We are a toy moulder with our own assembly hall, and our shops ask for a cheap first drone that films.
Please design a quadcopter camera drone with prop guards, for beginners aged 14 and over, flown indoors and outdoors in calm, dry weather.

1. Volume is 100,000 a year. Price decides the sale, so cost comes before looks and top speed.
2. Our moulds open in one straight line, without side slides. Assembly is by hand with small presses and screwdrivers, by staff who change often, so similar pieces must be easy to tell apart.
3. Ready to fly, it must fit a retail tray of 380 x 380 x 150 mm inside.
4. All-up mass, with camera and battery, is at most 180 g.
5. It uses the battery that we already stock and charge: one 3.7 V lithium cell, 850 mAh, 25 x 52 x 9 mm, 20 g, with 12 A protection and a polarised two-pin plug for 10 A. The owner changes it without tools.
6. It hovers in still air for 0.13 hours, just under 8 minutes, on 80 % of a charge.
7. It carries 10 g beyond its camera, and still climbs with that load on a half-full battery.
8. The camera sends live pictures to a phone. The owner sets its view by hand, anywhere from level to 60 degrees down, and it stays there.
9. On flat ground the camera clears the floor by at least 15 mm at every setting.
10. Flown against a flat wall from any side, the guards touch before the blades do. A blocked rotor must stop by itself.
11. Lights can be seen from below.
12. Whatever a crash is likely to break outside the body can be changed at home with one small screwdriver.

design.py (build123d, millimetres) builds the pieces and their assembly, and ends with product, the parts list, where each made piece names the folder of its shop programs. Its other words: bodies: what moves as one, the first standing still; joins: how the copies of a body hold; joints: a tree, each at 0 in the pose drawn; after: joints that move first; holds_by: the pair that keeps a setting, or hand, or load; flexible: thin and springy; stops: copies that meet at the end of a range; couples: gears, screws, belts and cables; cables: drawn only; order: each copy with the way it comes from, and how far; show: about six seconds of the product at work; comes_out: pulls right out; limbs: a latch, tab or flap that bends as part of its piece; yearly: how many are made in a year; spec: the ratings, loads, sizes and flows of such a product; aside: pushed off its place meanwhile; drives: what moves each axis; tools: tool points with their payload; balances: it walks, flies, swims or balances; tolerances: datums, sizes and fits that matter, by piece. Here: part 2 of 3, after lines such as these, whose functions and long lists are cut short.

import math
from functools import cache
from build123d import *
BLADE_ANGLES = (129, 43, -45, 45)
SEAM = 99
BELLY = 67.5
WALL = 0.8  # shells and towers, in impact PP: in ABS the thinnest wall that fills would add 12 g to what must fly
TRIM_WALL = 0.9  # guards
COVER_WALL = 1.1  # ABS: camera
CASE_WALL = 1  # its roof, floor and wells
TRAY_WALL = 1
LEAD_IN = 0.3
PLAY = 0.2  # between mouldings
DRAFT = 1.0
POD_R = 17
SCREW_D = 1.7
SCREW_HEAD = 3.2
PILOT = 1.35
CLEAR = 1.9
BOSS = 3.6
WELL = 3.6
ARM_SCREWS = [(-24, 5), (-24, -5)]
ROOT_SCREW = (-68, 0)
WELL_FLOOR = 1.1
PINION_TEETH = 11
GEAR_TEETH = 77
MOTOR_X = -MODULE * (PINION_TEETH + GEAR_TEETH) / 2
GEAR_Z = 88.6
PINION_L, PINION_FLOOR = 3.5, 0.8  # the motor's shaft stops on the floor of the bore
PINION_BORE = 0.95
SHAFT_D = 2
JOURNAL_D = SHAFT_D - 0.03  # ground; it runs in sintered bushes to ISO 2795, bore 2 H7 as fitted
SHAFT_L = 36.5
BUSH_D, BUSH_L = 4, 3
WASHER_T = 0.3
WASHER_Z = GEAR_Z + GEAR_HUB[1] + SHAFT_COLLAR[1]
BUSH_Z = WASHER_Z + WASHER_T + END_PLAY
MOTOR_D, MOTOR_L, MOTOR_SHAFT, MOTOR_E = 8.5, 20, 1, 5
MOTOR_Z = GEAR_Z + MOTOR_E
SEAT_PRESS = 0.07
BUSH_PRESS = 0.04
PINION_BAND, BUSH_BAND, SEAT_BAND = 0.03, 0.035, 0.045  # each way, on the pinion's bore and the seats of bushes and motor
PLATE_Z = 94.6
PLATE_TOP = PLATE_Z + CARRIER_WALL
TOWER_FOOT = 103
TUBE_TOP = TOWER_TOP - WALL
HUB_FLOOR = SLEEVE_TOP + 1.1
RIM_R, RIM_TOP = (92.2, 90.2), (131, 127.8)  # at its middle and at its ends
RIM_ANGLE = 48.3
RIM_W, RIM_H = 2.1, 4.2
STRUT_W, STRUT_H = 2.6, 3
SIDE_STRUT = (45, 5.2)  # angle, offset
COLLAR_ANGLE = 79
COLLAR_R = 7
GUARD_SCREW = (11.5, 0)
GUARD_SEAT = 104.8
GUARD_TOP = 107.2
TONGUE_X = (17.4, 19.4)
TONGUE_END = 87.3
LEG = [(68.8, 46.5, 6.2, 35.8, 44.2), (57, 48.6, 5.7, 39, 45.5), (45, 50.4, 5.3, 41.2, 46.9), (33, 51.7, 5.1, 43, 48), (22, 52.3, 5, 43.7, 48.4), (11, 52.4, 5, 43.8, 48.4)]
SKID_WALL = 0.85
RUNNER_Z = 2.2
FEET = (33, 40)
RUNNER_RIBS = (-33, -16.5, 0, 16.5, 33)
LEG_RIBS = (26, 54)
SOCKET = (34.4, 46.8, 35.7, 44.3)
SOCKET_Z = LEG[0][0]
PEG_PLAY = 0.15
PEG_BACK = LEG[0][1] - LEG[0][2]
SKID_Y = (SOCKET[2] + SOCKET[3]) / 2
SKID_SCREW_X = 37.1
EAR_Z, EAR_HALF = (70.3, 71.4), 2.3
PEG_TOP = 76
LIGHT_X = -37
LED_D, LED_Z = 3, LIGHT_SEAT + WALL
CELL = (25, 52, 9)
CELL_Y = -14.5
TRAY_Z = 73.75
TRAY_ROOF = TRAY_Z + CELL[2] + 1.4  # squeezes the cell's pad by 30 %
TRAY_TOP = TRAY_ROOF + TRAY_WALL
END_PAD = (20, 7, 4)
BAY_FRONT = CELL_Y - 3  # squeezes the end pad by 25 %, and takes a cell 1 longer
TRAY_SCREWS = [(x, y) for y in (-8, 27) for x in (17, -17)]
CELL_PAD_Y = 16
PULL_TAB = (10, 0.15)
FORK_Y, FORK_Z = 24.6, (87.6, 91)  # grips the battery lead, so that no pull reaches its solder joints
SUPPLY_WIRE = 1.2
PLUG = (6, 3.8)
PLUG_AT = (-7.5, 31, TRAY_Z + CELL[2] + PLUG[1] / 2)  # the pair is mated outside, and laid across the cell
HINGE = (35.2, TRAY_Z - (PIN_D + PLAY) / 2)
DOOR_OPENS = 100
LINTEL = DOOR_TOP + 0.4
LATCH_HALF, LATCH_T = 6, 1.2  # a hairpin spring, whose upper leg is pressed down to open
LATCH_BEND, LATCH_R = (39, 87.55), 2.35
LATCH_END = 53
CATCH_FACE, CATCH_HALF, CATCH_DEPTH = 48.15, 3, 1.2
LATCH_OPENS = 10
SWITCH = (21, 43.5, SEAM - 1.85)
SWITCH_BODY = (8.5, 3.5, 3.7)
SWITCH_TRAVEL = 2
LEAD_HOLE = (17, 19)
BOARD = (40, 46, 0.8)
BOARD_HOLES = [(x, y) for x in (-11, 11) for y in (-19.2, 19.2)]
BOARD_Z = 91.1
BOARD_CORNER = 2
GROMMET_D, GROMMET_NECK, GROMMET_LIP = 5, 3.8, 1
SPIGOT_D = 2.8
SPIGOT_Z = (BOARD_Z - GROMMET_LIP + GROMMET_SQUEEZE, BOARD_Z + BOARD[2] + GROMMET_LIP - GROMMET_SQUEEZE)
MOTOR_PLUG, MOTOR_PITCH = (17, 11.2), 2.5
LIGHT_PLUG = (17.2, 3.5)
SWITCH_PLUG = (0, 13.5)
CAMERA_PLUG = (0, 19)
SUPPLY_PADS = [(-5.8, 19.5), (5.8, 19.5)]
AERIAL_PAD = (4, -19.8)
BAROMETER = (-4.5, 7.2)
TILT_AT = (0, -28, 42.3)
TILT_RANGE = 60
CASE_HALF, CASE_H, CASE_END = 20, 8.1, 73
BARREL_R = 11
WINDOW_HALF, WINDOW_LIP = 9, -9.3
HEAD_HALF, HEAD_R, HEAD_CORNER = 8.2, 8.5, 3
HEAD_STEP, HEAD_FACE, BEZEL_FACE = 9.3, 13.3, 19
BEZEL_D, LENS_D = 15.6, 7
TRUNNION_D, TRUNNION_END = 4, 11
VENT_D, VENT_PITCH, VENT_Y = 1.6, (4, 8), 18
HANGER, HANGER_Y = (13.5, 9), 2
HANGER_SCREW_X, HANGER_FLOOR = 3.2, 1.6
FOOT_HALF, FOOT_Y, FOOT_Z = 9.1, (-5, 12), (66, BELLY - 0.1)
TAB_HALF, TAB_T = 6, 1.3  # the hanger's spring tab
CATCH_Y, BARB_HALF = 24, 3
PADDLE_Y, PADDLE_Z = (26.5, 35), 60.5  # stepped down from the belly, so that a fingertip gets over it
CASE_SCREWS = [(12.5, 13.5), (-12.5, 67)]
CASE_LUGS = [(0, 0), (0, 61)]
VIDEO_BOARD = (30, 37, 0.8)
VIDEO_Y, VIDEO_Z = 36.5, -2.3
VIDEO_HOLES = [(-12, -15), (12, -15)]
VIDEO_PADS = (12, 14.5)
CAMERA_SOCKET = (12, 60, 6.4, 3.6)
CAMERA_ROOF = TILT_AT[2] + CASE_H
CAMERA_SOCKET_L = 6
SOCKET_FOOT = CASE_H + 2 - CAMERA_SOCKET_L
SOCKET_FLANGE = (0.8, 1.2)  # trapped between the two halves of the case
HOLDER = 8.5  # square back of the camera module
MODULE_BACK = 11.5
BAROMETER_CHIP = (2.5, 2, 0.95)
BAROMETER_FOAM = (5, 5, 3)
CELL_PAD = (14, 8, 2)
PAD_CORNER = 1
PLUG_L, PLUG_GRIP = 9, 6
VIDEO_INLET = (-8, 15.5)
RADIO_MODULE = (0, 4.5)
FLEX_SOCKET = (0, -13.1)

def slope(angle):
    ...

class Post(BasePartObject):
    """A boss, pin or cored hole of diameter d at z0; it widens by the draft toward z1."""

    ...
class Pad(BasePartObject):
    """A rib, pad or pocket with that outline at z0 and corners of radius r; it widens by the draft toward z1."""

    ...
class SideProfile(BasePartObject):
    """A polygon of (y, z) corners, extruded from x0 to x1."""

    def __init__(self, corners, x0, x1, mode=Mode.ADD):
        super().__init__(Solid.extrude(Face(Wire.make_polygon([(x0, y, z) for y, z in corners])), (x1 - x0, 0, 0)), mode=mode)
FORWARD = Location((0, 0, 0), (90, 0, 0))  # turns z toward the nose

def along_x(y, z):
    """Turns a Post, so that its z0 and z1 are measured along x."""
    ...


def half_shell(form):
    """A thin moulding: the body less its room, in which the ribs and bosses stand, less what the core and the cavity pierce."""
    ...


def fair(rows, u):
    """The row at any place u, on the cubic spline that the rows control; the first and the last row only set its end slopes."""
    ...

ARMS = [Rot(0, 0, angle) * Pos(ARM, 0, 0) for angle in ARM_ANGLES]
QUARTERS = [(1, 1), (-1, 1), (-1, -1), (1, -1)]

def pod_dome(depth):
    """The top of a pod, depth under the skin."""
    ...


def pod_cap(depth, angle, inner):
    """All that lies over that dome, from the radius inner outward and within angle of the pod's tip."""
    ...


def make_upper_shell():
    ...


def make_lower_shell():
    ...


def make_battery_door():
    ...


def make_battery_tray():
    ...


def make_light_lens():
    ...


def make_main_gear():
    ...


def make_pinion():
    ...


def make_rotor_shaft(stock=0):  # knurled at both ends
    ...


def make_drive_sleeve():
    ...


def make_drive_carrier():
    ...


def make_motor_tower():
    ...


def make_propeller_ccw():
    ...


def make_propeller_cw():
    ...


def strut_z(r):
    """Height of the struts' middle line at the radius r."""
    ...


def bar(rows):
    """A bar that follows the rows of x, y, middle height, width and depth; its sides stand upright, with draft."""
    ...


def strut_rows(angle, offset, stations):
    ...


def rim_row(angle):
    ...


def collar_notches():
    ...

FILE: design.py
def make_guard():
    angle, offset = SIDE_STRUT
    half = strut_rows(angle, offset, (11.3, 20, 30, 40, 50, 60, 70, 78, 84)) + [rim_row(RIM_ANGLE - back) for back in (0, 3, 8, 15, 23, 31, 40)]
    with BuildPart() as guard:
        add(bar([*half, rim_row(0), *[(x, -y, *rest) for x, y, *rest in reversed(half)]]))  # side struts and rim
        add(bar([*strut_rows(0, 0, (13.5, 20, 30, 40, 50, 60, 70, 78, 85)), (RIM_R[0] - RIM_W / 2, 0, RIM_TOP[0] - RIM_H / 2 - 0.2, STRUT_W, STRUT_H - 0.4)]))
        add(pod_cap(TRIM_WALL, COLLAR_ANGLE, COLLAR_R) - pod_cap(0, COLLAR_ANGLE + 1, COLLAR_R - 1))  # collar
        with Locations(GUARD_SCREW):
            Post(WELL + 2 * TRIM_WALL, GUARD_TOP, SEAM + 1, DRAFT)
        root = strut_z(POD_R)
        for turn, y in ((0, 0), (angle, offset), (-angle, -offset)):  # heels under the struts
            with Locations(Rot(0, 0, turn)):
                Pad(11.8, TONGUE_X[1] if not turn else POD_R + 0.5, y - STRUT_W / 2 - 0.02, y + STRUT_W / 2 + 0.02, root, SEAM, 0.6)
        add(pod_dome(TRIM_WALL), mode=Mode.SUBTRACT)
        add(collar_notches(), mode=Mode.SUBTRACT)
        Pad(*TONGUE_X, -STRUT_W / 2 + 0.1, STRUT_W / 2 - 0.1, SEAM, TONGUE_END, -0.5)  # tongue
        chamfer(guard.faces().sort_by(Axis.Z)[0].edges().sort_by(Axis.X)[-1], 1.1)
        with Locations(GUARD_SCREW):
            Post(BOSS + PLAY, GUARD_SEAT, SEAM, DRAFT, mode=Mode.SUBTRACT)
            Post(CLEAR, GUARD_SEAT, GUARD_TOP, mode=Mode.SUBTRACT)
            Post(WELL, GUARD_SEAT + TRIM_WALL, GUARD_TOP, DRAFT, mode=Mode.SUBTRACT)
    return guard.part


def leg_at(u):
    """The section of a leg at any place u between the listed ones."""
    return fair([[2 * a - b for a, b in zip(LEG[0], LEG[1])], *LEG, (2 * LEG[-1][0] - LEG[-2][0], *LEG[-2][1:])], u)


def channel_section(z, x, wide, y0, y1, inset):
    """The leg's section, open toward -x; with an inset, the hollow in it."""
    back, face, lean = x - wide - (1 if inset else 0), x - inset, wide * slope(DRAFT)
    wire = Wire.make_polygon([(back, y0 + inset, z), (face, y0 + inset + lean, z), (face, y1 - inset - lean, z), (back, y1 - inset, z)])
    return wire.fillet_2d(1.3 - inset, wire.vertices().group_by(Axis.X)[-1])


def half_loop(inset):
    """One leg with its bend and half of the runner."""
    sections = [channel_section(*leg_at(k / 2), inset) for k in range(2 * len(LEG) - 1)]
    knee_z, knee_y = LEG[-1][0], leg_at(len(LEG) - 1)[4] - (LEG[-1][0] - RUNNER_Z)
    knee = Axis((0, knee_y, knee_z), (-1, 0, 0))
    end = Face(sections[-1])
    return [Solid.make_loft(sections), Solid.revolve(end, 90, knee), Solid.extrude(end.rotate(knee, 90), (0, -knee_y, 0))]


def skid_hollow(inset):
    with BuildPart() as hollow:
        add(half_loop(inset))
        mirror(about=Plane.XZ)
    return hollow.part


def make_skid():
    wall, (_, face, wide, inner, outer) = SKID_WALL, leg_at(len(LEG) - 1)
    top, back = RUNNER_Z + outer - inner, PEG_BACK
    x1, y0, y1 = SOCKET[1] - WALL - PEG_PLAY, SOCKET[2] + WALL + PEG_PLAY, SOCKET[3] - WALL - PEG_PLAY
    with BuildPart() as hollow:
        add(half_loop(wall))
        for y in RUNNER_RIBS:
            with Locations(along_x(y, RUNNER_Z)):
                Pad(-top, top, -0.4, 0.4, face - wide - 1.5, face, DRAFT, mode=Mode.SUBTRACT)
        for z in (SOCKET_Z - 0.45, *LEG_RIBS):
            with Locations(along_x(0, z)):
                Pad(-0.45, 0.45, inner - 12, outer + 1, back - 1.5, face, 0.6, mode=Mode.SUBTRACT)
    with BuildPart() as skid:
        add(half_loop(0))
        for y in FEET:
            with Locations(along_x(y, 0)):
                Pad(-RUNNER_Z - 0.5, 0, -0.9, 0.9, face - wide, face - 1.4, -DRAFT)
        add(hollow.part, mode=Mode.SUBTRACT)
        extrude(Face(channel_section(SOCKET_Z, x1, x1 - back, y0, y1, 0)), PEG_TOP - SOCKET_Z, dir=(0, 0, 1))  # peg
        chamfer(skid.faces().sort_by(Axis.Z)[-1].edges(), LEAD_IN)
        extrude(Face(channel_section(SOCKET_Z, x1, x1 - back, y0, y1, wall)), PEG_TOP - SOCKET_Z, dir=(0, 0, 1), mode=Mode.SUBTRACT)
        with Locations(along_x(SKID_Y, SOCKET_Z)):
            Pad(-1, 0.02, -2.2, 2.2, x1 - wall - 0.3, back - 1, 0.6, mode=Mode.SUBTRACT)
        with Locations(along_x(SKID_Y, sum(EAR_Z) / 2)):  # forked ear for the screw
            half = (EAR_Z[1] - EAR_Z[0]) / 2 - 0.02
            Pad(-half, half, -EAR_HALF, EAR_HALF, SKID_SCREW_X - 1.5, x1 - 0.5, 0.6)
            Pad(-half, half, -2.85, 2.85, back, x1 - 0.5, 0.6)
        with Locations((SKID_SCREW_X, SKID_Y)):
            Post(CLEAR, SOCKET_Z, PEG_TOP, mode=Mode.SUBTRACT)
            Pad(-2, 0, -CLEAR / 2, CLEAR / 2, SOCKET_Z, PEG_TOP, mode=Mode.SUBTRACT)
        mirror(about=Plane.XZ)
    return skid.part


def case_block(depth, side=0):
    """Half of the camera case, over its seam; with the walls of its roof and sides, the room in it."""
    r, high, end = BARREL_R - side, CASE_H - depth, CASE_END - side
    with BuildPart() as block:
        with BuildSketch(Plane.YZ):
            with BuildLine():
                neck = (math.sqrt(r * r - high * high), high)
                ThreePointArc((-r, 0), (0, r), neck)
                Polyline(neck, (end - 0.2, high), (end, 0), (-r, 0))
            make_face()
        extrude(amount=CASE_HALF + 1, both=True)
        Pad(side - CASE_HALF, CASE_HALF - side, -r - 1, end + 1, 0, r + 1, -DRAFT, mode=Mode.INTERSECT)
        if not depth:
            fillet([e for e in block.edges() if e.center().Z > 1 and (abs(e.center().X) > CASE_HALF - 1 or e.center().Y > end - 1)], 0.6)
    return block.part


def case_cheeks():
    """Walls beside the lens head, still without the seats of its trunnions, which the core cuts."""
    with BuildPart() as cheeks:
        for hand in (1, -1):
            Pad(hand * (WINDOW_HALF - 0.1), hand * (WINDOW_HALF + 1.2), -BARREL_R - 1, 4.6, 0, BARREL_R, 0.5)
    return cheeks.part


def cheek_lead_in(side):
    """Eases the edges of the cheeks where the friction rings enter."""
    Pad(-WINDOW_HALF - LEAD_IN, WINDOW_HALF + LEAD_IN, -TRUNNION_D, TRUNNION_D, 0, side * 0.9, -20)


def vent_places():
    across, along = VENT_PITCH
    places = [((column + 0.5) * across, VENT_Y + along * (row + (column in (-3, -1, 0, 2)) / 2)) for column in range(-4, 4) for row in range(7 if column in (-1, 0) else 5)]
    hanger_y = HANGER_Y - TILT_AT[1]
    return [(x, y) for x, y in places if y < CASE_END - 3 and (abs(x) > HANGER[0] / 2 + 1 or abs(y - hanger_y) > HANGER[1] / 2 + 1)]


HANGER_SCREWS = [(hand * HANGER_SCREW_X, HANGER_Y - TILT_AT[1]) for hand in (1, -1)]


@cache
def case_top_form():
    x, y, wide, deep = *CAMERA_SOCKET[:2], CAMERA_SOCKET[2] + 0.1, CAMERA_SOCKET[3] + 0.1
    with BuildPart() as ribs:
        add(case_cheeks())
        with Locations(*CASE_SCREWS):
            Post(BOSS, 0, BARREL_R, 0.6)
        with Locations(*HANGER_SCREWS):
            Post(BOSS, CASE_H - 4.6, CASE_H, 0.6)
        with Locations((VENT_PITCH[0], HANGER_SCREWS[0][1]), (-VENT_PITCH[0], HANGER_SCREWS[0][1])):  # they spread the hanger's load
            Pad(-COVER_WALL / 2, COVER_WALL / 2, -12, 18, CASE_H - CASE_WALL - 2, CASE_H, 0.6)
        with Locations((x, y)):
            Pad(-wide / 2 - CASE_WALL, wide / 2 + CASE_WALL, -deep / 2 - CASE_WALL, deep / 2 + CASE_WALL, SOCKET_FOOT + SOCKET_FLANGE[1], CASE_H)
    with BuildPart() as core:
        Pad(-WINDOW_HALF, WINDOW_HALF, -BARREL_R - 1.5, 4.8, 0, HEAD_R, -0.5)
        cheek_lead_in(1)
        with Locations(along_x(0, 0)):
            Post(TRUNNION_D + PLAY, -TRUNNION_END, TRUNNION_END)
        with Locations(*CASE_SCREWS):
            Post(PILOT, 0, CASE_H - CASE_WALL)
        with Locations(*HANGER_SCREWS):
            Post(PILOT, CASE_H - 4.6, CASE_H)
        with Locations((x, y)):
            Pad(-wide / 2, wide / 2, -deep / 2, deep / 2, SOCKET_FOOT + SOCKET_FLANGE[1], CASE_H)
    with BuildPart() as cavity:
        with Locations(*vent_places()):
            Post(VENT_D, CASE_H - CASE_WALL, CASE_H, 3)
    return {"body": case_block(0), "room": case_block(CASE_WALL, COVER_WALL), "ribs": ribs.part, "core steel": core.part, "cavity steel": cavity.part}


def make_camera_top():
    return half_shell(case_top_form())


@cache
def case_bottom_form():
    stop = lambda z: (HEAD_R + z * math.cos(math.radians(TILT_RANGE))) / math.sin(math.radians(TILT_RANGE))
    x, y, wide = CAMERA_SOCKET[:3]
    with BuildPart() as rest:  # stands under the flange of the socket
        with Locations((x, y)):
            for hand in (1, -1):
                Pad(hand * (wide / 2 - COVER_WALL / 2), hand * (wide / 2 + COVER_WALL / 2), 0.4, 3.4, SOCKET_FOOT, -CASE_H, 0.55)
            Pad(-wide / 2, wide / 2, 2.3, 2.3 + COVER_WALL, -1, -CASE_H, 0.55)
    with BuildPart() as ribs:
        add(rest.part)
        add(case_cheeks().mirror(Plane.XY))
        with Locations(*CASE_SCREWS):
            Post(WELL + 2 * CASE_WALL, 0, -BARREL_R, 0.6)
        with Locations((0, VIDEO_Y)):
            with Locations(*VIDEO_HOLES):
                Post(BOSS, VIDEO_Z, -CASE_H, 0.6)
            for hand in (1, -1):
                with Locations((hand * VIDEO_PADS[0], VIDEO_PADS[1])):
                    Pad(-COVER_WALL / 2, COVER_WALL / 2, -2, 2, VIDEO_Z, -CASE_H, 0.6)
        with Locations(*CASE_LUGS):
            for hand in (1, -1):
                Pad(hand * CASE_HALF, hand * (CASE_HALF - 2.5), -COVER_WALL / 2, COVER_WALL / 2, 0, -BARREL_R, 0.6)
    with BuildPart() as proud:  # lugs that locate the top
        add(rest.part.split(Plane.XY, Keep.TOP))
        with Locations(*CASE_LUGS):
            for hand in (1, -1):
                Pad(hand * (CASE_HALF - COVER_WALL - 0.1), hand * (CASE_HALF - 2.5), -COVER_WALL / 2, COVER_WALL / 2, 0, 1.2, -4)
    with BuildPart() as core:
        Pad(-WINDOW_HALF, WINDOW_HALF, -BARREL_R - 1.5, 4.8, 0, -BARREL_R - 0.5, -0.5)
        cheek_lead_in(-1)
        SideProfile([(stop(WINDOW_LIP), -12), (stop(WINDOW_LIP), WINDOW_LIP), (stop(-7), -7), (BARREL_R, -7), (BARREL_R, -12)], -CASE_HALF, CASE_HALF, mode=Mode.SUBTRACT)  # the head's lower stop
        with Locations(along_x(0, 0)):
            Post(TRUNNION_D + PLAY, -TRUNNION_END, TRUNNION_END)
        with Locations(*[(x, VIDEO_Y + y) for x, y in VIDEO_HOLES]):
            Post(PILOT, VIDEO_Z, CASE_WALL - CASE_H)
    with BuildPart() as cavity:
        with Locations(*CASE_SCREWS):
            Post(WELL, -WELL_FLOOR, -CASE_H, 0.6)
            Post(CLEAR, -WELL_FLOOR, 0)
    return {"body": case_block(0).mirror(Plane.XY), "room": case_block(CASE_WALL, COVER_WALL).mirror(Plane.XY), "ribs": ribs.part, "proud": proud.part, "core steel": core.part, "cavity steel": cavity.part}


def make_camera_bottom():
    return half_shell(case_bottom_form())


def make_camera_hanger():
    half_x, half_y = (size / 2 for size in HANGER)
    with BuildPart() as hanger:
        with Locations((0, HANGER_Y)):
            Pad(-half_x, half_x, -half_y, half_y, CAMERA_ROOF, FOOT_Z[0], 0.6, r=1)
        Pad(-FOOT_HALF, FOOT_HALF, *FOOT_Y, *FOOT_Z, r=0.8)  # slides in the rails of the belly
        (step, end), low, high = PADDLE_Y, FOOT_Z[0], FOOT_Z[0] + TAB_T
        Pad(-TAB_HALF, TAB_HALF, FOOT_Y[1], step, low, high)  # spring tab and its paddle
        SideProfile([(step - TAB_T, low), (step, high), (step + 1, PADDLE_Z + TAB_T), (end, PADDLE_Z + TAB_T), (end, PADDLE_Z), (step + 1 - TAB_T, PADDLE_Z)], -TAB_HALF, TAB_HALF)
        SideProfile([(CATCH_Y, high), (CATCH_Y, BELLY + WALL), (CATCH_Y - 0.6, BELLY + WALL), (CATCH_Y - 2.8, high)], -BARB_HALF, BARB_HALF)  # catch
        with Locations((0, HANGER_Y)):
            Pad(COVER_WALL - half_x, half_x - COVER_WALL, COVER_WALL - half_y, half_y - COVER_WALL, CAMERA_ROOF + HANGER_FLOOR, FOOT_Z[1], 0.6, r=0.4, mode=Mode.SUBTRACT)
            with Locations((HANGER_SCREW_X, 0), (-HANGER_SCREW_X, 0)):
                Post(CLEAR, CAMERA_ROOF, CAMERA_ROOF + HANGER_FLOOR, mode=Mode.SUBTRACT)
    return hanger.part


def half_trunnions(side):
    with BuildPart() as trunnions:
        with Locations(along_x(0, 0)):
            Post(TRUNNION_D, -TRUNNION_END, TRUNNION_END)
        split(bisect_by=Plane.XZ, keep=Keep.TOP if side < 0 else Keep.BOTTOM)
    return trunnions.part


def make_lens_head():
    block, wall = HEAD_HALF - 0.3, COVER_WALL
    with BuildPart() as head:
        with Locations(FORWARD):
            Pad(-HEAD_HALF, HEAD_HALF, -HEAD_R, HEAD_R, 0, HEAD_STEP, -0.5, r=HEAD_CORNER)
            Pad(-block, block, -block, block, HEAD_STEP, HEAD_FACE, -0.6, r=HEAD_CORNER + 0.4)
            Post(BEZEL_D - 0.3, HEAD_FACE, BEZEL_FACE, -0.6)
        fillet(head.faces().sort_by(Axis.Y)[0].edges(), 0.3)
        add(half_trunnions(-1))
        with Locations(FORWARD):
            Post(BEZEL_D - 2.2, BEZEL_FACE, BEZEL_FACE - 0.4, -20, mode=Mode.SUBTRACT)
            Pad(wall - HEAD_HALF, HEAD_HALF - wall, wall - HEAD_R, HEAD_R - wall, 0, HEAD_STEP - wall, -0.5, r=HEAD_CORNER - wall, mode=Mode.SUBTRACT)
            Pad(wall - block, block - wall, wall - block, block - wall, HEAD_STEP - wall, HEAD_FACE - wall, -0.6, r=HEAD_CORNER + 0.4 - wall, mode=Mode.SUBTRACT)
            Post(BEZEL_D - 0.3 - 2 * wall, HEAD_FACE - wall, BEZEL_FACE - 0.4 - wall, -0.6, mode=Mode.SUBTRACT)
            Post(LENS_D + 2 * wall, BEZEL_FACE - 3.2, BEZEL_FACE - 0.4 - wall)  # seat of the M7 lens barrel
            half, seat, mouth = HOLDER / 2 + 0.03, BEZEL_FACE - 3.2, HEAD_FACE - 0.3
            with GridLocations(0, HOLDER - 2.2, 1, 2):  # two ribs, notched for the square holder, keep the horizon level
                Pad(-6.3, 6.3, -wall / 2, wall / 2, mouth, BEZEL_FACE - 0.4 - wall, 0.6)
            Pad(-half, half, -half, half, seat, mouth, mode=Mode.SUBTRACT)
            Pad(-half, half, -half, half, mouth + 2 * LEAD_IN, mouth, 30, mode=Mode.SUBTRACT)
            Post(LENS_D + 0.1, BEZEL_FACE - 3.2, BEZEL_FACE, mode=Mode.SUBTRACT)
    return head.part


def head_drum(depth):
    with BuildPart() as drum:
        with Locations(along_x(0, 0)):
            Post(2 * (HEAD_R - depth), -HEAD_HALF - 1, HEAD_HALF + 1)
        with Locations(FORWARD):
            Pad(depth - HEAD_HALF, HEAD_HALF - depth, -HEAD_R - 1, HEAD_R + 1, 0, -HEAD_R - 1, -0.6, mode=Mode.INTERSECT)
        fillet([e for e in drum.edges() if e.center().Y > 1 and abs(e.center().X) > 5], HEAD_CORNER - depth)
    return drum.part


def make_lens_head_back():
    with BuildPart() as back:
        add(head_drum(0))
        add(half_trunnions(1))
        add(head_drum(COVER_WALL), mode=Mode.SUBTRACT)
        for hand in (1, -1):  # lugs that locate it in the head
            with Locations(FORWARD):
                Pad(-0.5, 0.5, hand * (HEAD_R - COVER_WALL - 0.08), hand * (HEAD_R - 2.6), 0, 1.5, -3)
                Pad(-0.5, 0.5, hand * (HEAD_R - 0.9), hand * (HEAD_R - 2.6), 0, -2.5)
            SideProfile([(2.5, hand * (HEAD_R - 2.6)), (5.2, hand * (HEAD_R - 2.6)), (2.5, hand * (HEAD_R - 0.9))], -0.5, 0.5)
        with Locations(FORWARD):
            Pad(-6.4, 6.4, -0.8, 0.8, 0, -HEAD_R - 1, mode=Mode.SUBTRACT)  # passes the tail of the 24-way flex cable
    return back.part


def bare_board(size, holes, hole_d):
    with BuildPart() as board:
        with BuildSketch():
            RectangleRounded(size[0], size[1], BOARD_CORNER)
            with Locations(*holes):
                Circle(hole_d / 2, mode=Mode.SUBTRACT)
        extrude(amount=size[2])
    return board.part


def make_flight_board():
    return bare_board(BOARD, BOARD_HOLES, GROMMET_NECK)


def make_video_board():
    return bare_board(VIDEO_BOARD, VIDEO_HOLES, CLEAR)


def foam_pad(size):
    with BuildPart() as pad:
        with BuildSketch():
            RectangleRounded(size[0], size[1], PAD_CORNER)
        extrude(amount=size[2])
    return pad.part


def make_barometer():
    with BuildPart() as chip:
        Box(*BAROMETER_CHIP, align=(Align.CENTER, Align.CENTER, Align.MIN))
    return chip.part


def make_barometer_foam():  # open cells; a ring of adhesive leaves the port free
    return foam_pad(BAROMETER_FOAM)


def make_cell_pad():
    return foam_pad(CELL_PAD)


def make_end_pad():
    return foam_pad(END_PAD)


def make_pull_tab():  # stuck under the cell; it lies folded behind the door, and springs out when that opens
    wide, thick = PULL_TAB
    end, z = CELL_Y + CELL[1], TRAY_Z - thick / 2
    with BuildPart() as tab:
        with BuildSketch(Plane.YZ):
            with BuildLine():
                FilletPolyline((CELL_PAD_Y, z), (end, z), (end + 5.6, z + 6.3), (end + 3, z + 9.3), (end + 0.8, z + 7.5), (end + 0.8, z + 4), radius=1.5)
            trace(line_width=thick)
        extrude(amount=wide / 2, both=True)
    return tab.part


def make_screw(length, flange=0):
    with BuildPart() as screw:
        Post(SCREW_HEAD, 0, 1.4)
        fillet(screw.edges().sort_by(Axis.Z)[-1], 0.6)
        if flange:
            Post(flange, 0, 0.4)
        Post(SCREW_D, 0, 1.35 - length)
        Post(SCREW_D, 1.35 - length, -length, -27)
        with PolarLocations(0, 2, 0, 180):
            Pad(-0.9, 0.9, -0.22, 0.22, 0.5, 1.4, mode=Mode.SUBTRACT)
    return screw.part


def ring(outer, bore, length):
    with BuildPart() as part:
        Post(outer, 0, length)
        Post(bore, 0, length, mode=Mode.SUBTRACT)
    return part.part


def make_bush():
    with BuildPart() as bush:
        Post(BUSH_D, 0, BUSH_L)
        chamfer(bush.edges().filter_by(GeomType.CIRCLE), 0.15)
        Post(SHAFT_D, 0, BUSH_L, mode=Mode.SUBTRACT)
    return bush.part


def make_thrust_washer():
    return ring(BUSH_D - 0.2, SHAFT_D + 0.1, WASHER_T)


def make_damper():
    with BuildPart() as grommet:
        Post(GROMMET_D, -GROMMET_LIP, 0)
        Post(GROMMET_NECK, 0, BOARD[2])
        Post(GROMMET_D, BOARD[2], BOARD[2] + GROMMET_LIP)
        Post(SPIGOT_D, -GROMMET_LIP, BOARD[2] + GROMMET_LIP, mode=Mode.SUBTRACT)
    return grommet.part


def make_friction_ring():
    with BuildPart() as part:
        Torus((TRUNNION_D + 1) / 2, 0.5)
    return part.part


def make_motor_can():
    with BuildPart() as can:
        Post(MOTOR_D, 0, -MOTOR_L)
        fillet(can.edges().group_by(Axis.Z)[-1], 0.4)
        Post(3, 0, 0.5)
        Post(MOTOR_D - 1, -MOTOR_L, 0.4 - MOTOR_L, mode=Mode.SUBTRACT)
        Post(MOTOR_SHAFT + 0.06, 0.5, 2 - MOTOR_L, mode=Mode.SUBTRACT)
    return can.part


def make_motor_shaft():
    with BuildPart() as shaft:
        Post(MOTOR_SHAFT, MOTOR_E, 3 - MOTOR_L)
        chamfer(shaft.edges().group_by(Axis.Z)[-1], 0.1)
    return shaft.part


def make_led():
    with BuildPart() as led:
        Post(LED_D, 1, 5.16)
        fillet(led.edges().sort_by(Axis.Z)[-1], 1.45)
        Post(3.8, 0, 1)
        with Locations((1.25, 0), (-1.25, 0)):
            Pad(-0.25, 0.25, -0.25, 0.25, -4, 0)
    return led.part


def make_cell():
    with BuildPart() as cell:
        Pad(-CELL[0] / 2, CELL[0] / 2, 0, CELL[1] - 4, 0, CELL[2])
        fillet(cell.edges().filter_by(Axis.Y), 2.5)
    return cell.part


def make_cell_protection():
    with BuildPart() as tape:
        Pad(0.8 - CELL[0] / 2, CELL[0] / 2 - 0.8, CELL[1] - 4, CELL[1], 0.9, CELL[2] - 0.9)
        fillet(tape.edges().filter_by(Axis.X).group_by(Axis.Y)[-1], 1)
    return tape.part


def socket_body(wide, high, length, flange=None):
    with BuildPart() as socket:
        Pad(-wide / 2, wide / 2, -high / 2, high / 2, 0, length)
        if flange:
            Pad(-wide / 2 - flange[0], wide / 2 + flange[0], -high / 2 - flange[0], high / 2 + flange[0], 0, flange[1])
        Pad(0.6 - wide / 2, wide / 2 - 0.6, 0.6 - high / 2, high / 2 - 0.6, length - 3.5, length, mode=Mode.SUBTRACT)
        Pad(-0.4, 0.4, 0, high / 2, length - 3.5, length, mode=Mode.SUBTRACT)  # keyway
    return socket.part


def plug_body(wide, high, grip):
    with BuildPart() as plug:
        Pad(0.58 - wide / 2, wide / 2 - 0.58, 0.58 - high / 2, high / 2 - 0.58, -3.4, 0)
        Pad(-0.35, 0.35, 0, high / 2, -3.4, 0)  # key
        Pad(-wide / 2, wide / 2, -high / 2, high / 2, 0, grip)
    return plug.part


def make_battery_socket():
    return socket_body(*PLUG, PLUG_L)


def make_battery_plug():
    return plug_body(*PLUG, PLUG_GRIP)


def make_camera_socket():
    return socket_body(*CAMERA_SOCKET[2:], CAMERA_SOCKET_L, SOCKET_FLANGE)


def make_camera_plug():
    return plug_body(*CAMERA_SOCKET[2:], 2)


def make_switch_body():
    length, depth, height = SWITCH_BODY
    with BuildPart() as body:
        Pad(-length / 2, length / 2, 0, depth, -height / 2, height / 2)
        Pad(-1.1 - SWITCH_TRAVEL / 2, 1.1 + SWITCH_TRAVEL / 2, depth - 1, depth, -0.85, 0.85, mode=Mode.SUBTRACT)
        with GridLocations(2.5, 0, 3, 1):
            Pad(-0.3, 0.3, -3.2, 0, -0.2, 0.2)
    return body.part


def make_switch_lever():
    with BuildPart() as lever:
        Pad(-1, 1, SWITCH_BODY[1] - 0.95, SWITCH_BODY[1] + 4, -0.75, 0.75)
    return lever.part


def make_camera_module():
    with BuildPart() as module:
        with Locations(FORWARD):
            Pad(-HOLDER / 2, HOLDER / 2, -HOLDER / 2, HOLDER / 2, MODULE_BACK, BEZEL_FACE - 3.2)  # holder and sensor
            Post(LENS_D, BEZEL_FACE - 3.2, BEZEL_FACE - 0.5)
            Post(LENS_D - 1, BEZEL_FACE - 1.5, BEZEL_FACE, mode=Mode.SUBTRACT)
    return module.part

def make_camera_lens():
    with BuildPart() as lens:
        with BuildSketch():
            with BuildLine():
                r = LENS_D / 2 - 0.52
                Polyline((0, 0.2 - BEZEL_FACE), (0, 1.5 - BEZEL_FACE), (r, 1.5 - BEZEL_FACE), (r, 0.9 - BEZEL_FACE))
                TangentArc((0, 0.2 - BEZEL_FACE), (r, 0.9 - BEZEL_FACE), tangent=(1, 0))
            make_face()
        revolve(axis=Axis.Y)
    return lens.part


UPSIDE_DOWN = Rot(180, 0, 0)
CAMERA = Pos(TILT_AT)
ROTORS = [Pos(arm.position) * Rot(0, 0, angle) for arm, angle in zip(ARMS, BLADE_ANGLES)]
MOTORS = [arm * Pos(MOTOR_X, 0, MOTOR_Z) * UPSIDE_DOWN for arm in ARMS]
BATTERY_PORT = Pos(PLUG_AT) * Rot(0, 90, 0) * Rot(0, 0, 90)
CAMERA_PORT = CAMERA * Pos(CAMERA_SOCKET[0], CAMERA_SOCKET[1], SOCKET_FOOT)

if __name__ == "__main__":
    carrier, tower, gear, pinion, shaft, sleeve = make_drive_carrier(), make_motor_tower(), make_main_gear(), make_pinion(), make_rotor_shaft(), make_drive_sleeve()
    clockwise, anticlockwise, guard, skid, light_lens = make_propeller_cw(), make_propeller_ccw(), make_guard(), make_skid(), make_light_lens()
    can, motor_shaft, bush, washer, led, damper, friction_ring = make_motor_can(), make_motor_shaft(), make_bush(), make_thrust_washer(), make_led(), make_damper(), make_friction_ring()
    screw_5, screw_6, flange_screw = make_screw(5), make_screw(6), make_screw(5, GROMMET_D)
    assembly = Compound(children=[
        Location() * make_lower_shell(),  # Lower shell-1
        Location() * make_upper_shell(),  # Upper shell-1
        *[arm * Pos(x, y, PLATE_Z - WELL_FLOOR) * UPSIDE_DOWN * screw_6 for arm in ARMS for x, y in ARM_SCREWS],  # Arm screw
        *[arm * Pos(*ROOT_SCREW, SEAM - WELL_FLOOR) * UPSIDE_DOWN * screw_5 for arm in ARMS],  # Shell screw
        *[arm * carrier for arm in ARMS],  # Drive carrier
        *[arm * Pos(0, 0, BUSH_Z) * bush for arm in ARMS],  # Lower bush
        *[arm * Pos(0, 0, TUBE_TOP - BUSH_L) * bush for arm in ARMS],  # Upper bush
        *[motor * can for motor in MOTORS],  # Motor
        *[motor * motor_shaft for motor in MOTORS],  # Motor shaft
        *[arm * Pos(MOTOR_X, 0, GEAR_Z - PINION_FLOOR) * pinion for arm in ARMS],  # Pinion
        *[arm * Pos(0, 0, GEAR_Z) * gear for arm in ARMS],  # Main gear
        *[arm * Pos(0, 0, GEAR_Z) * shaft for arm in ARMS],  # Rotor shaft
        *[arm * Pos(0, 0, WASHER_Z) * washer for arm in ARMS],  # Thrust washer
        *[rotor * sleeve for rotor in ROTORS],  # Drive sleeve
        *[rotor * clockwise for rotor in ROTORS[0::2]],  # Propeller CW
        *[rotor * anticlockwise for rotor in ROTORS[1::2]],  # Propeller CCW
        *[rotor * Pos(0, 0, HUB_FLOOR) * screw_5 for rotor in ROTORS],  # Propeller screw
        *[arm * tower for arm in ARMS],  # Motor tower
        *[arm * guard for arm in ARMS],  # Guard
        *[arm * Pos(*GUARD_SCREW, GUARD_SEAT + TRIM_WALL) * screw_5 for arm in ARMS],  # Guard screw
        *[Rot(0, 0, angle) * skid for angle in (0, 180)],  # Skid
        *[Pos(sx * SKID_SCREW_X, sy * SKID_Y, EAR_Z[0]) * UPSIDE_DOWN * screw_5 for sx, sy in QUARTERS],  # Skid screw
        *[arm * light_lens for arm in ARMS],  # Light lens
        *[arm * Pos(LIGHT_X, 0, LED_Z + 1) * UPSIDE_DOWN * led for arm in ARMS],  # LED
        Location() * make_battery_door(),  # Battery door-1
        Location() * make_battery_tray(),  # Battery tray-1
        *[Pos(x, y, TRAY_Z + TRAY_WALL) * screw_5 for x, y in TRAY_SCREWS],  # Tray screw
        Pos(0, CELL_PAD_Y, TRAY_ROOF - CELL_PAD[2]) * make_cell_pad(),  # Cell pad-1
        Pos(0, BAY_FRONT, TRAY_Z + CELL[2] / 2) * Rot(-90, 0, 0) * make_end_pad(),  # End pad-1
        Pos(0, CELL_Y, TRAY_Z) * make_cell(),  # Cell-1
        Pos(0, CELL_Y, TRAY_Z) * make_cell_protection(),  # Cell protection-1
        Location() * make_pull_tab(),  # Pull tab-1
        BATTERY_PORT * make_battery_socket(),  # Battery socket-1
        BATTERY_PORT * Pos(0, 0, PLUG_L) * make_battery_plug(),  # Battery plug-1
        Pos(SWITCH) * make_switch_body(),  # Power switch-1
        Pos(SWITCH) * Pos(-SWITCH_TRAVEL / 2, 0, 0) * make_switch_lever(),  # Switch lever-1
        *[Pos(x, y, BOARD_Z) * damper for x, y in BOARD_HOLES],  # Board damper
        Pos(0, 0, BOARD_Z) * make_flight_board(),  # Flight board-1
        *[Pos(x, y, SPIGOT_Z[1]) * flange_screw for x, y in BOARD_HOLES],  # Board screw
        Pos(*BAROMETER, BOARD_Z + BOARD[2]) * make_barometer(),  # Barometer-1
        Pos(*BAROMETER, BOARD_Z + BOARD[2] + BAROMETER_CHIP[2]) * make_barometer_foam(),  # Barometer foam-1
        Location() * make_camera_hanger(),  # Camera hanger-1
        *[CAMERA * Pos(x, y, CASE_H + HANGER_FLOOR) * screw_6 for x, y in HANGER_SCREWS],  # Hanger screw
        CAMERA * make_camera_top(),  # Camera top-1
        CAMERA * make_camera_bottom(),  # Camera bottom-1
        *[CAMERA * Pos(x, y, -WELL_FLOOR) * UPSIDE_DOWN * screw_5 for x, y in CASE_SCREWS],  # Camera screw
        CAMERA * Pos(0, VIDEO_Y, VIDEO_Z) * make_video_board(),  # Video board-1
        *[CAMERA * Pos(x, VIDEO_Y + y, VIDEO_Z + VIDEO_BOARD[2]) * screw_5 for x, y in VIDEO_HOLES],  # Video screw
        CAMERA_PORT * make_camera_socket(),  # Camera socket-1
        CAMERA_PORT * Pos(0, 0, CAMERA_SOCKET_L) * make_camera_plug(),  # Camera plug-1
        CAMERA * make_lens_head(),  # Lens head-1
        CAMERA * make_lens_head_back(),  # Lens head back-1
        CAMERA * make_camera_module(),  # Camera module-1
        CAMERA * make_camera_lens(),  # Camera lens-1
        *[CAMERA * Pos(hand * (HEAD_HALF + WINDOW_HALF) / 2, 0, 0) * Rot(0, 90, 0) * friction_ring for hand in (1, -1)],  # Friction ring
    ])


def four(name, count=4):
    return [f"{name}-{k + 1}" for k in range(count)]


def lead(d, colour, *points):
    return {"d": d, "finish": f"{colour} rubber", "through": [[body, list(at), list(way)] for body, at, way in points]}


def placed(place, *points):
    """Points of a cable, given with their headings in the frame of that place."""
    return [("frame", (place * Pos(at)).position, (place * Pos(way)).position - place.position) for at, way in points]


UP, DOWN, INWARD = (0, 0, 1), (0, 0, -1), (-1, 0, 0)
BOARD_TOP = BOARD_Z + BOARD[2]


def motor_lead(k, hand):
    arm, (sx, sy) = ARMS[k], QUARTERS[(k + 2) % 4]
    flank, top = -sx * sy, MOTOR_Z + MOTOR_L
    way = placed(arm, ((MOTOR_X + 1, hand * 1.7, top - 0.4), UP), ((MOTOR_X + 4, hand * 2, top + 2.8), (1, 0, 0)), ((MOTOR_X + 7.2, hand * 2.6, top - 0.5), DOWN), ((MOTOR_X + 7.4, hand * 3.4, TOWER_FOOT + 1), DOWN),
                 ((MOTOR_X + 4.5, hand * 6, SEAM - 0.5), (-1, hand * 0.5, -0.5)), ((MOTOR_X, hand * 6.7, SEAM - 1.2), INWARD), ((MOTOR_X - 5.3, hand * 3.9, SEAM - 1.2), (-0.7, -hand, 0)), ((-25, hand * 1.3, SEAM - 1.2), INWARD),
                 ((LIGHT_X, hand * 1.2, SEAM - 1.5), INWARD), ((LIGHT_X - 14, hand * 0.5, PLATE_Z - 0.5), INWARD), ((ROOT_SCREW[0], flank * 5 + hand * 0.5, SEAM + 1), (-1, 0, 0.4)))
    x, y = sx * MOTOR_PLUG[0], sy * (MOTOR_PLUG[1] + hand * MOTOR_PITCH / 2)
    colours = ("red", "blue") if k % 2 == 0 else ("white", "black")
    return lead(0.9, colours[hand < 0], *way, ("frame", (x + sx * 4, y + sy * 2.5, SEAM + 4.5), (-sx, -sy * 0.6, 0)), ("frame", (x, y, SEAM), DOWN), ("frame", (x, y, BOARD_TOP), DOWN))


def light_lead(k, hand):
    arm, (sx, sy) = ARMS[k], QUARTERS[(k + 2) % 4]
    flank = -sx * sy
    way = placed(arm, ((LIGHT_X + hand * 1.25, 0, LED_Z + 4.6), UP), ((LIGHT_X + hand * 1.25 - 2.6, hand * 0.35, LED_Z + 6.9), INWARD), ((LIGHT_X - 14, hand * 0.4, PLATE_Z - 2), INWARD), ((ROOT_SCREW[0], flank * 6.8 + hand * 0.4, SEAM - 2), (-1, flank * 0.2, 0.2)))
    x, y = sx * LIGHT_PLUG[0], sy * (LIGHT_PLUG[1] + hand * 0.625)
    return lead(0.6, "red" if hand > 0 else "black", *way, ("frame", (x + sx * 4, y + sy * 2, SEAM + 1.5), (-sx, -sy * 0.6, 0)), ("frame", (x, y, SEAM - 2), DOWN), ("frame", (x, y, BOARD_TOP), DOWN))


def supply_leads(hand, colour):
    """The cell's lead, 45 long, and the board's, 70 long behind the fork: both lie in loops, and reach out through the door."""
    (x, y, z), end, (pad_x, pad_y), d = PLUG_AT, CELL_Y + CELL[1], SUPPLY_PADS[hand > 0], hand * SUPPLY_WIRE / 2
    fork = FORK_Z[0] + SUPPLY_WIRE + d + 0.1
    cell = [((7 + d, end, TRAY_Z + 6.3), (0, 1, 0.3)), ((8.6 + d, end + 3.6, TRAY_ROOF + 0.5), UP), ((12, end + 1.5 + d, 89.5), (1, -0.4, 0.2)), ((21.5 + d, y + 4, 88.5), (0, -1, -0.2)),
            ((15, y + 2 * d, TRAY_TOP + 1.6), (-1, 0, -0.2)), ((x + PLUG_L + PLUG_GRIP, y + 2 * d, z), INWARD)]
    board = [((x, y + 2 * d, z), INWARD), ((-15, y + 2 * d, TRAY_TOP + 1.6), (-1, 0, 0.2)), ((-22 - d, y + 4, 88.5), (0, 1, 0.3)), ((-14, end + 2.5 + d, 92.5), (1, 0, 0.2)), ((-4, end - 1, 93.5 + d), (1, -0.8, 0)),
             ((0, FORK_Y + 4.5, fork + 0.6), (0, -1, -0.3)), ((0, FORK_Y, fork), (0, -1, 0)), ((hand * 4.5, FORK_Y - 0.3, BOARD_TOP + 1), (hand * 0.6, 0.2, 1)), ((pad_x, pad_y + 3, BOARD_TOP + 6), (0, -1, 0)), ((pad_x, pad_y, BOARD_TOP), DOWN)]
    return [lead(SUPPLY_WIRE, colour, *[("battery", *point) for point in cell]), lead(SUPPLY_WIRE, colour, ("battery", *board[0]), *[("frame", *point) for point in board[1:]])]


def switch_lead(hand):
    x, y, z = SWITCH
    return lead(0.6, "red", ("frame", (x + (hand + 1) * 1.25, y - 3.2, z), (0, -1, 0)), ("frame", (12 + hand * 0.5, 27, SEAM + 3), (-0.7, -1, 0.2)), ("frame", (SWITCH_PLUG[0] + hand * 0.625, SWITCH_PLUG[1], SEAM - 1), DOWN), ("frame", (SWITCH_PLUG[0] + hand * 0.625, SWITCH_PLUG[1], BOARD_TOP), DOWN))


def camera_leads(pin, colour):
    port, (x, y), d = CAMERA_PORT.position, LEAD_HOLE, pin * 1.25
    video, inlet_x, inlet_y = TILT_AT[2] + VIDEO_Z + VIDEO_BOARD[2], VIDEO_INLET[0], TILT_AT[1] + VIDEO_Y + VIDEO_INLET[1]
    return [lead(0.7, colour, ("frame", (port.X + d, port.Y, port.Z + CAMERA_SOCKET_L + 2), UP), ("frame", (15 + d, 26 + d * 0.4, 60.5), (0.4, -1, 0.3)), ("frame", (x, y + d, BELLY), UP), ("frame", (x + 1, y + d, BELLY + 12), (0.1, 0, 1)), ("frame", (BOARD[0] / 2 + 2, y + d, BOARD_Z + 2), UP),
                 ("frame", (11, CAMERA_PLUG[1] + d, SEAM + 3), (-1, 0, 0)), ("frame", (CAMERA_PLUG[0] - d, CAMERA_PLUG[1], SEAM - 2), DOWN), ("frame", (CAMERA_PLUG[0] - d, CAMERA_PLUG[1], BOARD_TOP), DOWN)),
            lead(0.7, colour, ("frame", (port.X + d, port.Y, port.Z), DOWN), ("frame", (port.X + d, port.Y + 3.5, port.Z - 3), (0, 1, 0)), ("frame", (5, port.Y + 9 + d * 0.7, port.Z - 2), INWARD),  # 45 long, so that the lid can be laid aside
                 ("frame", (inlet_x + d + 2, inlet_y + 5, video + 7), (-0.4, -1, 0.2)), ("frame", (inlet_x + d, inlet_y, video + 4), DOWN), ("frame", (inlet_x + d, inlet_y, video), DOWN))]


def video_aerial():
    x, y, z = RADIO_MODULE[0] + 5.5, TILT_AT[1] + VIDEO_Y + RADIO_MODULE[1] + 5.5, TILT_AT[2] + VIDEO_Z + VIDEO_BOARD[2]
    return lead(0.8, "grey", ("frame", (x, y, z + 1.5), UP), ("frame", (x - 4, y, z + 4.5), INWARD), ("frame", (2.5 - CASE_HALF, y - 6, z + 4), (0, -1, 0)), ("frame", (2.5 - CASE_HALF, y - 26, z + 4), (0, -1, 0)))


PROPELLERS = ["Propeller CW-1", "Propeller CCW-1", "Propeller CW-2", "Propeller CCW-2"]
CORNERS = ["front right", "front left", "rear left", "rear right"]
GREY = "#4a4d57 plastic"
MOTOR_NAME = "coreless motor 8.5 x 20, shaft 1, 3.7 V, 57000 rpm, 0.47 ohm, 26 AWG leads on an EH plug with plus on pin 1; in pairs, one clockwise (red plus, blue) and one anticlockwise (white plus, black)"
CELL_NAME = "lithium polymer pouch cell 902550, 3.7 V, 850 mAh, 25 C, with 12 A protection board and thermistor"
SWITCH_NAME = "SS12D00G4 miniature slide switch, 0.5 A, with 32 AWG leads soldered on"
CAMERA_NAME = "camera module OV2640, M7 lens, 24-way flex cable"


def moulded(folder, material="ABS", finish=GREY, **more):
    return {"folder": folder, "material": material, "finish": finish, **more}


def drive_steps(k):
    n = k + 1
    return [
        {"group": f"spindle {n}", "steps": [{"put": [f"Rotor shaft-{n}"]}, {"put": [f"Main gear-{n}"], "from": DOWN, "travel": 8}, {"put": [f"Thrust washer-{n}"], "from": UP, "travel": 36}]},
        {"group": f"motor {n}", "steps": [{"put": [f"Motor-{n}", f"Motor shaft-{n}"]}, {"put": [f"Pinion-{n}"], "from": DOWN, "travel": 8}]},
        {"group": f"drive {n}", "steps": [{"put": [f"Drive carrier-{n}"]}, {"put": [f"Lower bush-{n}"], "from": DOWN, "travel": 8}, {"put": [f"Upper bush-{n}"], "from": UP, "travel": 8},
                                          {"put": [f"@motor {n}"], "from": UP, "travel": 40}, {"put": [f"@spindle {n}"], "from": DOWN, "travel": 38}, {"put": [f"Drive sleeve-{n}"], "from": UP, "travel": 12}]},
        {"put": [f"@drive {n}"], "from": UP, "travel": 25},
    ]


product = {
    "name": "Smart Drone, a toy camera quadcopter",
    "yearly": 100000,
    "pieces": {
        "Lower shell": moulded("lower_shell", "PP"),
        "Upper shell": moulded("upper_shell", "PP"),
        "Battery door": moulded("battery_door"),
        "Battery tray": moulded("battery_tray", finish="black plastic"),
        "Drive carrier": moulded("drive_carrier", "PA6-GF30", "black plastic"),
        "Motor tower": moulded("motor_tower", "PP"),
        "Main gear": moulded("main_gear", "acetal (POM)", "white plastic"),
        "Drive sleeve": moulded("drive_sleeve", "acetal (POM)", "black plastic"),
        "Propeller CW": moulded("propeller_cw", "PP"),
        "Propeller CCW": moulded("propeller_ccw", "PP"),
        "Guard": moulded("guard", "PP"),
        "Skid": moulded("skid", "PP"),
        "Light lens": moulded("light_lens", "PC", "clear"),
        "Camera top": moulded("camera_top"),
        "Camera bottom": moulded("camera_bottom"),
        "Camera hanger": moulded("camera_hanger"),
        "Lens head": moulded("lens_head"),
        "Lens head back": moulded("lens_head_back"),
        "Pinion": moulded("pinion", "PA6", "white plastic"),
        "Rotor shaft": {"folder": "rotor_shaft", "material": "stainless steel 304", "finish": "stainless steel"},
        "Flight board": {"folder": "flight_board", "material": "FR4", "finish": "green plastic"},
        "Video board": {"folder": "video_board", "material": "FR4", "finish": "green plastic"},
        "Barometer foam": {"folder": "barometer_foam", "material": "foam", "finish": "black foam"},
        "Cell pad": {"folder": "cell_pad", "material": "foam", "finish": "black foam"},
        "End pad": {"folder": "end_pad", "material": "foam", "finish": "black foam"},
        "Pull tab": {"bought": "self-adhesive polyester pull tab 10 x 0.15", "material": "PET", "finish": "red plastic", "grams": 0.08, "flexible": True},
        "Motor": {"bought": MOTOR_NAME, "material": "steel, nickel plated", "finish": "nickel", "grams": 4.85},
        "Motor shaft": {"bought": MOTOR_NAME, "material": "stainless steel", "finish": "steel", "grams": 0.15},
        "Lower bush": {"bought": "sintered bronze bush 2 x 4 x 3", "material": "sintered bronze", "finish": "bronze", "grams": 0.19},
        "Upper bush": {"bought": "sintered bronze bush 2 x 4 x 3", "material": "sintered bronze", "finish": "bronze", "grams": 0.19},
        "Thrust washer": {"bought": "shim washer 2.1 x 3.8 x 0.3", "material": "stainless steel", "finish": "steel", "grams": 0.02},
        "LED": {"bought": "LED 3", "finish": "clear"},
        "Cell": {"bought": CELL_NAME, "material": "cell in aluminium foil", "finish": "aluminium", "grams": 19.5},
        "Cell protection": {"bought": CELL_NAME, "material": "polyimide tape over a board", "finish": "yellow", "grams": 0.8},
        "Battery socket": {"bought": "polarised battery socket, 2 pins, 10 A", "material": "PA6", "finish": "red plastic", "grams": 0.3},
        "Battery plug": {"bought": "polarised battery plug, 2 pins, 10 A", "material": "PA6", "finish": "red plastic", "grams": 0.25},
        "Camera socket": {"bought": "flanged wire socket, 3 pins, 1.25 pitch", "material": "PA6", "finish": "black plastic", "grams": 0.12},
        "Camera plug": {"bought": "wire plug, 3 pins, 1.25 pitch", "material": "PA6", "finish": "grey plastic", "grams": 0.1},
        "Power switch": {"bought": SWITCH_NAME, "material": "zinc steel", "finish": "zinc steel", "grams": 0.24},
        "Switch lever": {"bought": SWITCH_NAME, "material": "pom", "finish": "black plastic", "grams": 0.04},
        "Camera module": {"bought": CAMERA_NAME, "material": "PC", "finish": "black plastic", "grams": 0.7},
        "Camera lens": {"bought": CAMERA_NAME, "material": "glass", "finish": "#201820 glass", "grams": 0.07},
        "Barometer": {"bought": "BMP280 pressure sensor chip, LGA-8", "material": "nickel silver", "finish": "nickel", "grams": 0.01},
        "Board damper": {"bought": "silicone rubber damping grommet 2.8 x 5 x 2.8, for a 3.8 hole", "material": "silicone", "finish": "black rubber", "grams": 0.04},
        "Friction ring": {"bought": "ORING 4x1"},
        **{name: {"bought": "TAPPING 1.7x5", "finish": "blackened steel"} for name in ("Shell screw", "Propeller screw", "Guard screw", "Skid screw", "Tray screw", "Video screw", "Camera screw")},
        **{name: {"bought": "TAPPING 1.7x6", "finish": "zinc steel"} for name in ("Arm screw", "Hanger screw")},  # bright, to tell them from the black 5 mm ones
        "Board screw": {"bought": "flange-head tapping screw 1.7 x 5, flange 5", "material": "steel", "finish": "blackened steel", "grams": 0.18, "threads": [{"male": True, "d": SCREW_D, "pitch": -0.6, "from": [0, 0, 0], "to": [0, 0, -5]}]},
    },
    "bodies": {
        "frame": ["Lower shell-1"],
        **{f"rotor {n}": [f"{name}-{n}" for name in ("Rotor shaft", "Main gear", "Thrust washer", "Drive sleeve", "Propeller screw")] + [PROPELLERS[n - 1]] for n in range(1, 5)},
        **{f"armature {n}": [f"Motor shaft-{n}", f"Pinion-{n}"] for n in range(1, 5)},
        "head": ["Lens head-1", "Lens head back-1", "Camera module-1", "Camera lens-1", *four("Friction ring", 2)],
        "door": ["Battery door-1"],
        "lever": ["Switch lever-1"],
        "battery": ["Cell-1", "Cell protection-1", "Pull tab-1", "Battery socket-1", "Battery plug-1"],
    },
    "joins": [
        *[[f"{a}-{n}", f"{b}-{n}", "press"] for n in range(1, 5) for a, b in (("Lower bush", "Drive carrier"), ("Upper bush", "Drive carrier"), ("Motor", "Drive carrier"), ("Pinion", "Motor shaft"), ("Main gear", "Rotor shaft"), ("Drive sleeve", "Rotor shaft"))],
        *[[led, lens, "glue"] for led, lens in zip(four("LED"), four("Light lens"))],
        ["Battery socket-1", "Cell-1", "rests"],  # on its loose lead
        ["Battery plug-1", "Battery socket-1", "press"],  # held by the friction of its contacts, and pulled by hand
        ["Camera plug-1", "Camera socket-1", "press"],  # held by the friction of its contacts, and pulled by hand
        ["Camera module-1", "Lens head-1", "glue"],
        ["Camera lens-1", "Camera module-1", "glue"],
        ["Cell protection-1", "Cell-1", "glue"],  # welded to the tabs and taped, as sold
        ["Lens head back-1", "Lens head-1", "glue"],
        ["Camera hanger-1", "Lower shell-1", "snap"],
        ["Barometer-1", "Flight board-1", "solder"],
        ["Barometer foam-1", "Barometer-1", "glue"],
        ["Cell pad-1", "Battery tray-1", "glue"],
        ["End pad-1", "Battery tray-1", "glue"],
        ["Pull tab-1", "Cell-1", "glue"],
        ["Upper shell-1", "Lower shell-1", "snap"],
    ],
    "joints": [
        *[{"name": f"{corner} rotor", "type": "hinge", "on": "frame", "moves": f"rotor {k + 1}", "at": (ARMS[k] * Pos(0, 0, TOWER_FOOT)).position, "axis": UP if k % 2 else DOWN} for k, corner in enumerate(CORNERS)],
        *[{"name": f"{corner} motor", "type": "hinge", "on": "frame", "moves": f"armature {k + 1}", "at": MOTORS[k].position, "axis": UP if k % 2 else DOWN} for k, corner in enumerate(CORNERS)],
        {"name": "camera tilt", "type": "hinge", "on": "frame", "moves": "head", "at": TILT_AT, "axis": [1, 0, 0], "range": [0, TILT_RANGE], "holds_by": ["Friction ring-1", "Camera top-1"]},
        {"name": "battery door", "type": "hinge", "on": "frame", "moves": "door", "at": [0, *HINGE], "axis": [-1, 0, 0], "range": [0, DOOR_OPENS], "after": {"latch": LATCH_OPENS}, "holds_by": ["Battery door-1", "Lower shell-1"]},
        {"name": "battery", "type": "slide", "on": "frame", "moves": "battery", "at": [0, CELL_Y, TRAY_Z], "axis": [0, 1, 0], "range": [0, CELL[1]], "comes_out": True, "after": {"battery door": DOOR_OPENS}, "holds_by": ["Cell pad-1", "Cell-1"]},
        {"name": "power switch", "type": "slide", "on": "frame", "moves": "lever", "at": SWITCH, "axis": [1, 0, 0], "range": [0, SWITCH_TRAVEL], "holds_by": ["Switch lever-1", "Power switch-1"]},
    ],
    "limbs": [{"name": "latch", "of": "Battery door-1", "box": [[-LATCH_HALF - 0.3, LATCH_BEND[0], LATCH_BEND[1]], [LATCH_HALF + 0.3, LATCH_END + 1, LINTEL + CATCH_DEPTH + 1]],
               "at": [0, LATCH_BEND[0], LATCH_BEND[1] + LATCH_R - LATCH_T / 2], "axis": [-1, 0, 0], "range": [0, LATCH_OPENS]}],
    "stops": [
        {"joint": "camera tilt", "at": 0, "between": ["Lens head-1", "Camera top-1"]},
        {"joint": "camera tilt", "at": TILT_RANGE, "between": ["Lens head-1", "Camera bottom-1"]},
        {"joint": "battery door", "at": 0, "between": ["Battery door-1", "Battery tray-1"]},
        {"joint": "battery", "at": 0, "between": ["Cell-1", "End pad-1"]},
        {"joint": "battery door", "at": DOOR_OPENS, "between": ["Battery door-1", "Lower shell-1"]},
    ],
    "couples": [{"follows": f"{corner} motor", "drive": f"{corner} rotor", "ratio": -GEAR_TEETH / PINION_TEETH, "between": [f"Pinion-{k + 1}", f"Main gear-{k + 1}"]} for k, corner in enumerate(CORNERS)],
    # 0.62 mN m an ampere: 1.1 mN m at the motor for good (1.9 A), 1.27 at the controller's limit of 2.2 A; times 7, less a tenth lost in the mesh
    # The blades hover at 3950 rpm and 5.4 mN m (5.8 with the payload and its strap), on 1.5 A a motor
    # A cell at 3.7 V behind 55 milliohms, with 70 more in each motor's leads, switch and shunt, gives 4650 rpm on 2.05 A: 1.4 times the weight
    "drives": [{"joint": f"{corner} rotor", "by": [f"Motor-{k + 1}", f"Motor shaft-{k + 1}"], "rated": 0.0069, "peak": 0.008, "speed": 28200} for k, corner in enumerate(CORNERS)],
    "tools": [{"on": "Camera lens-1", "at": [0, TILT_AT[1] - BEZEL_FACE, TILT_AT[2]], "payload_kg": 0.01}],
    "balances": True,
    "tolerances": {
        "Rotor shaft": {"features": [{"at": [0, 0, SHAFT_L / 2], "d": JOURNAL_D, "size": "h7", "ra": 0.4}]},
        "Pinion": {"features": [{"at": [0, 0, PINION_L / 2], "d": PINION_BORE, "size": [-PINION_BAND, PINION_BAND]}]},
        "Drive carrier": {"features": [{"at": [MOTOR_X, 0, PLATE_TOP], "d": MOTOR_D - SEAT_PRESS, "size": [-SEAT_BAND, SEAT_BAND]},
                                       *[{"at": [0, 0, z], "d": BUSH_D - BUSH_PRESS, "size": [-BUSH_BAND, BUSH_BAND]} for z in (BUSH_Z + BUSH_L / 2, TUBE_TOP - BUSH_L / 2)]]},
    },
    # VBAT, 3.7 V, 9.4 A peak: cell -> battery plug -> socket on its loose lead -> J1 and J13 of the flight board, 22 AWG
    #   motors 1 to 4, 2.2 A each: 3 A plugs J2 to J5, low-side MOSFETs Q1 to Q4 with flyback diodes, 26 AWG pairs
    #   pin 1 of each is VBAT; motors 1 and 3 (red, blue) turn clockwise as seen on their pinions, 2 and 4 (white, black) anticlockwise
    #   shunts R21 to R24 give the controller each motor's current: it limits that to 2.2 A, and stops all rotors when one is blocked for 0.2 s
    # VSW, 3.7 V, 0.6 A: VBAT through the 1.1 A resettable fuse F1 and MOSFET Q6, which the tail switch SW1 turns on; with it off the gate pull-downs stop all motors
    #   lights 1 to 4, 10 mA each: J6 to J9, MOSFET Q5, 32 AWG pairs, bought soldered to the LEDs
    #   camera, 5 V 0.3 A: step-up converter U6 (from 2.5 to 4.2 V) -> J11 -> camera plug -> plug J1 of the video board -> step-down converter U2, 3.3 V, then 2.8 and 1.2 V -> flex cable -> sensor; its radio has an aerial wire in the case
    # +3V0, 60 mA: regulator U5 on VSW: controller U1, motion sensor U2, barometer U3, radio U4 with its aerial wire on J12
    "cables": [
        *[motor_lead(k, hand) for k in range(4) for hand in (1, -1)],
        *[light_lead(k, hand) for k in range(4) for hand in (1, -1)],
        *supply_leads(1, "red"), *supply_leads(-1, "black"),
        switch_lead(1), switch_lead(-1),
        *camera_leads(-1, "red"), *camera_leads(0, "black"), *camera_leads(1, "yellow"),
        lead(0.7, "white", ("frame", (*AERIAL_PAD, BOARD_TOP), UP), ("frame", (AERIAL_PAD[0], AERIAL_PAD[1] - 4, BOARD_TOP + 4), (0, -1, 0)), ("frame", (AERIAL_PAD[0], AERIAL_PAD[1] - 26, BOARD_TOP + 4), (0, -1, 0))),
        video_aerial(),
        lead(0.3, "orange", ("head", (0, TILT_AT[1] - MODULE_BACK, TILT_AT[2]), (0, 1, 0)), ("head", (0, TILT_AT[1] + HEAD_R - 0.5, TILT_AT[2]), (0, 1, 0)), ("frame", (0, TILT_AT[1] + 12.5, TILT_AT[2] + 5.5), (0, 1, 0)), ("frame", (0, TILT_AT[1] + 16.5, TILT_AT[2] + 0.5), (0, 1, -1)),
             ("frame", (0, TILT_AT[1] + VIDEO_Y + FLEX_SOCKET[1] - 2, TILT_AT[2] + VIDEO_Z + VIDEO_BOARD[2] + 0.6), (0, 1, -0.2))),
    ],
    "order": [
        {"put": ["Lower shell-1"]},
        {"put": four("Light lens"), "from": DOWN, "travel": 15},
        {"put": four("LED"), "from": UP, "travel": 20},
        {"put": ["Power switch-1", "Switch lever-1"], "from": UP, "travel": 10},
        {"put": ["Battery door-1"], "path": [[0, -4.5, 0.1], [0, -3, 3], [0, 0, 30]]},
        {"group": "tray", "steps": [{"put": ["Battery tray-1"]}, {"put": ["Cell pad-1"], "from": DOWN, "travel": 15}, {"put": ["End pad-1"], "path": [[0, 3, 0], [0, 0, 15]]}]},
        {"put": ["@tray"], "from": UP, "travel": 30},
        {"put": four("Tray screw"), "from": UP, "travel": 30},
        {"group": "board", "steps": [{"put": ["Flight board-1"]}, {"put": ["Barometer-1"], "from": UP, "travel": 10}, {"put": ["Barometer foam-1"], "from": UP, "travel": 10}, {"put": four("Board damper"), "from": UP, "travel": 6}]},
        {"put": ["@board"], "from": UP, "travel": 15},
        {"put": four("Board screw"), "from": UP, "travel": 15},
        *[step for k in range(4) for step in drive_steps(k)],
        {"put": four("Motor tower"), "from": UP, "travel": 32},
        {"put": ["Upper shell-1"], "from": UP, "travel": 40},
        {"put": [*four("Arm screw", 8), *four("Shell screw")], "from": DOWN, "travel": 40},
        {"group": "lens head", "steps": [{"put": ["Lens head-1"]}, {"put": ["Camera module-1", "Camera lens-1"], "from": [0, 1, 0], "travel": 22}, {"put": ["Lens head back-1"], "from": [0, 1, 0], "travel": 5},
                                         {"put": ["Friction ring-1"], "from": [1, 0, 0], "travel": 5}, {"put": ["Friction ring-2"], "from": [-1, 0, 0], "travel": 5}]},
        {"group": "camera lid", "steps": [{"put": ["Camera top-1"]}, {"put": ["Camera socket-1"], "from": DOWN, "travel": 12}, {"put": ["Camera hanger-1"], "from": UP, "travel": 8}, {"put": four("Hanger screw", 2), "from": UP, "travel": 25}]},
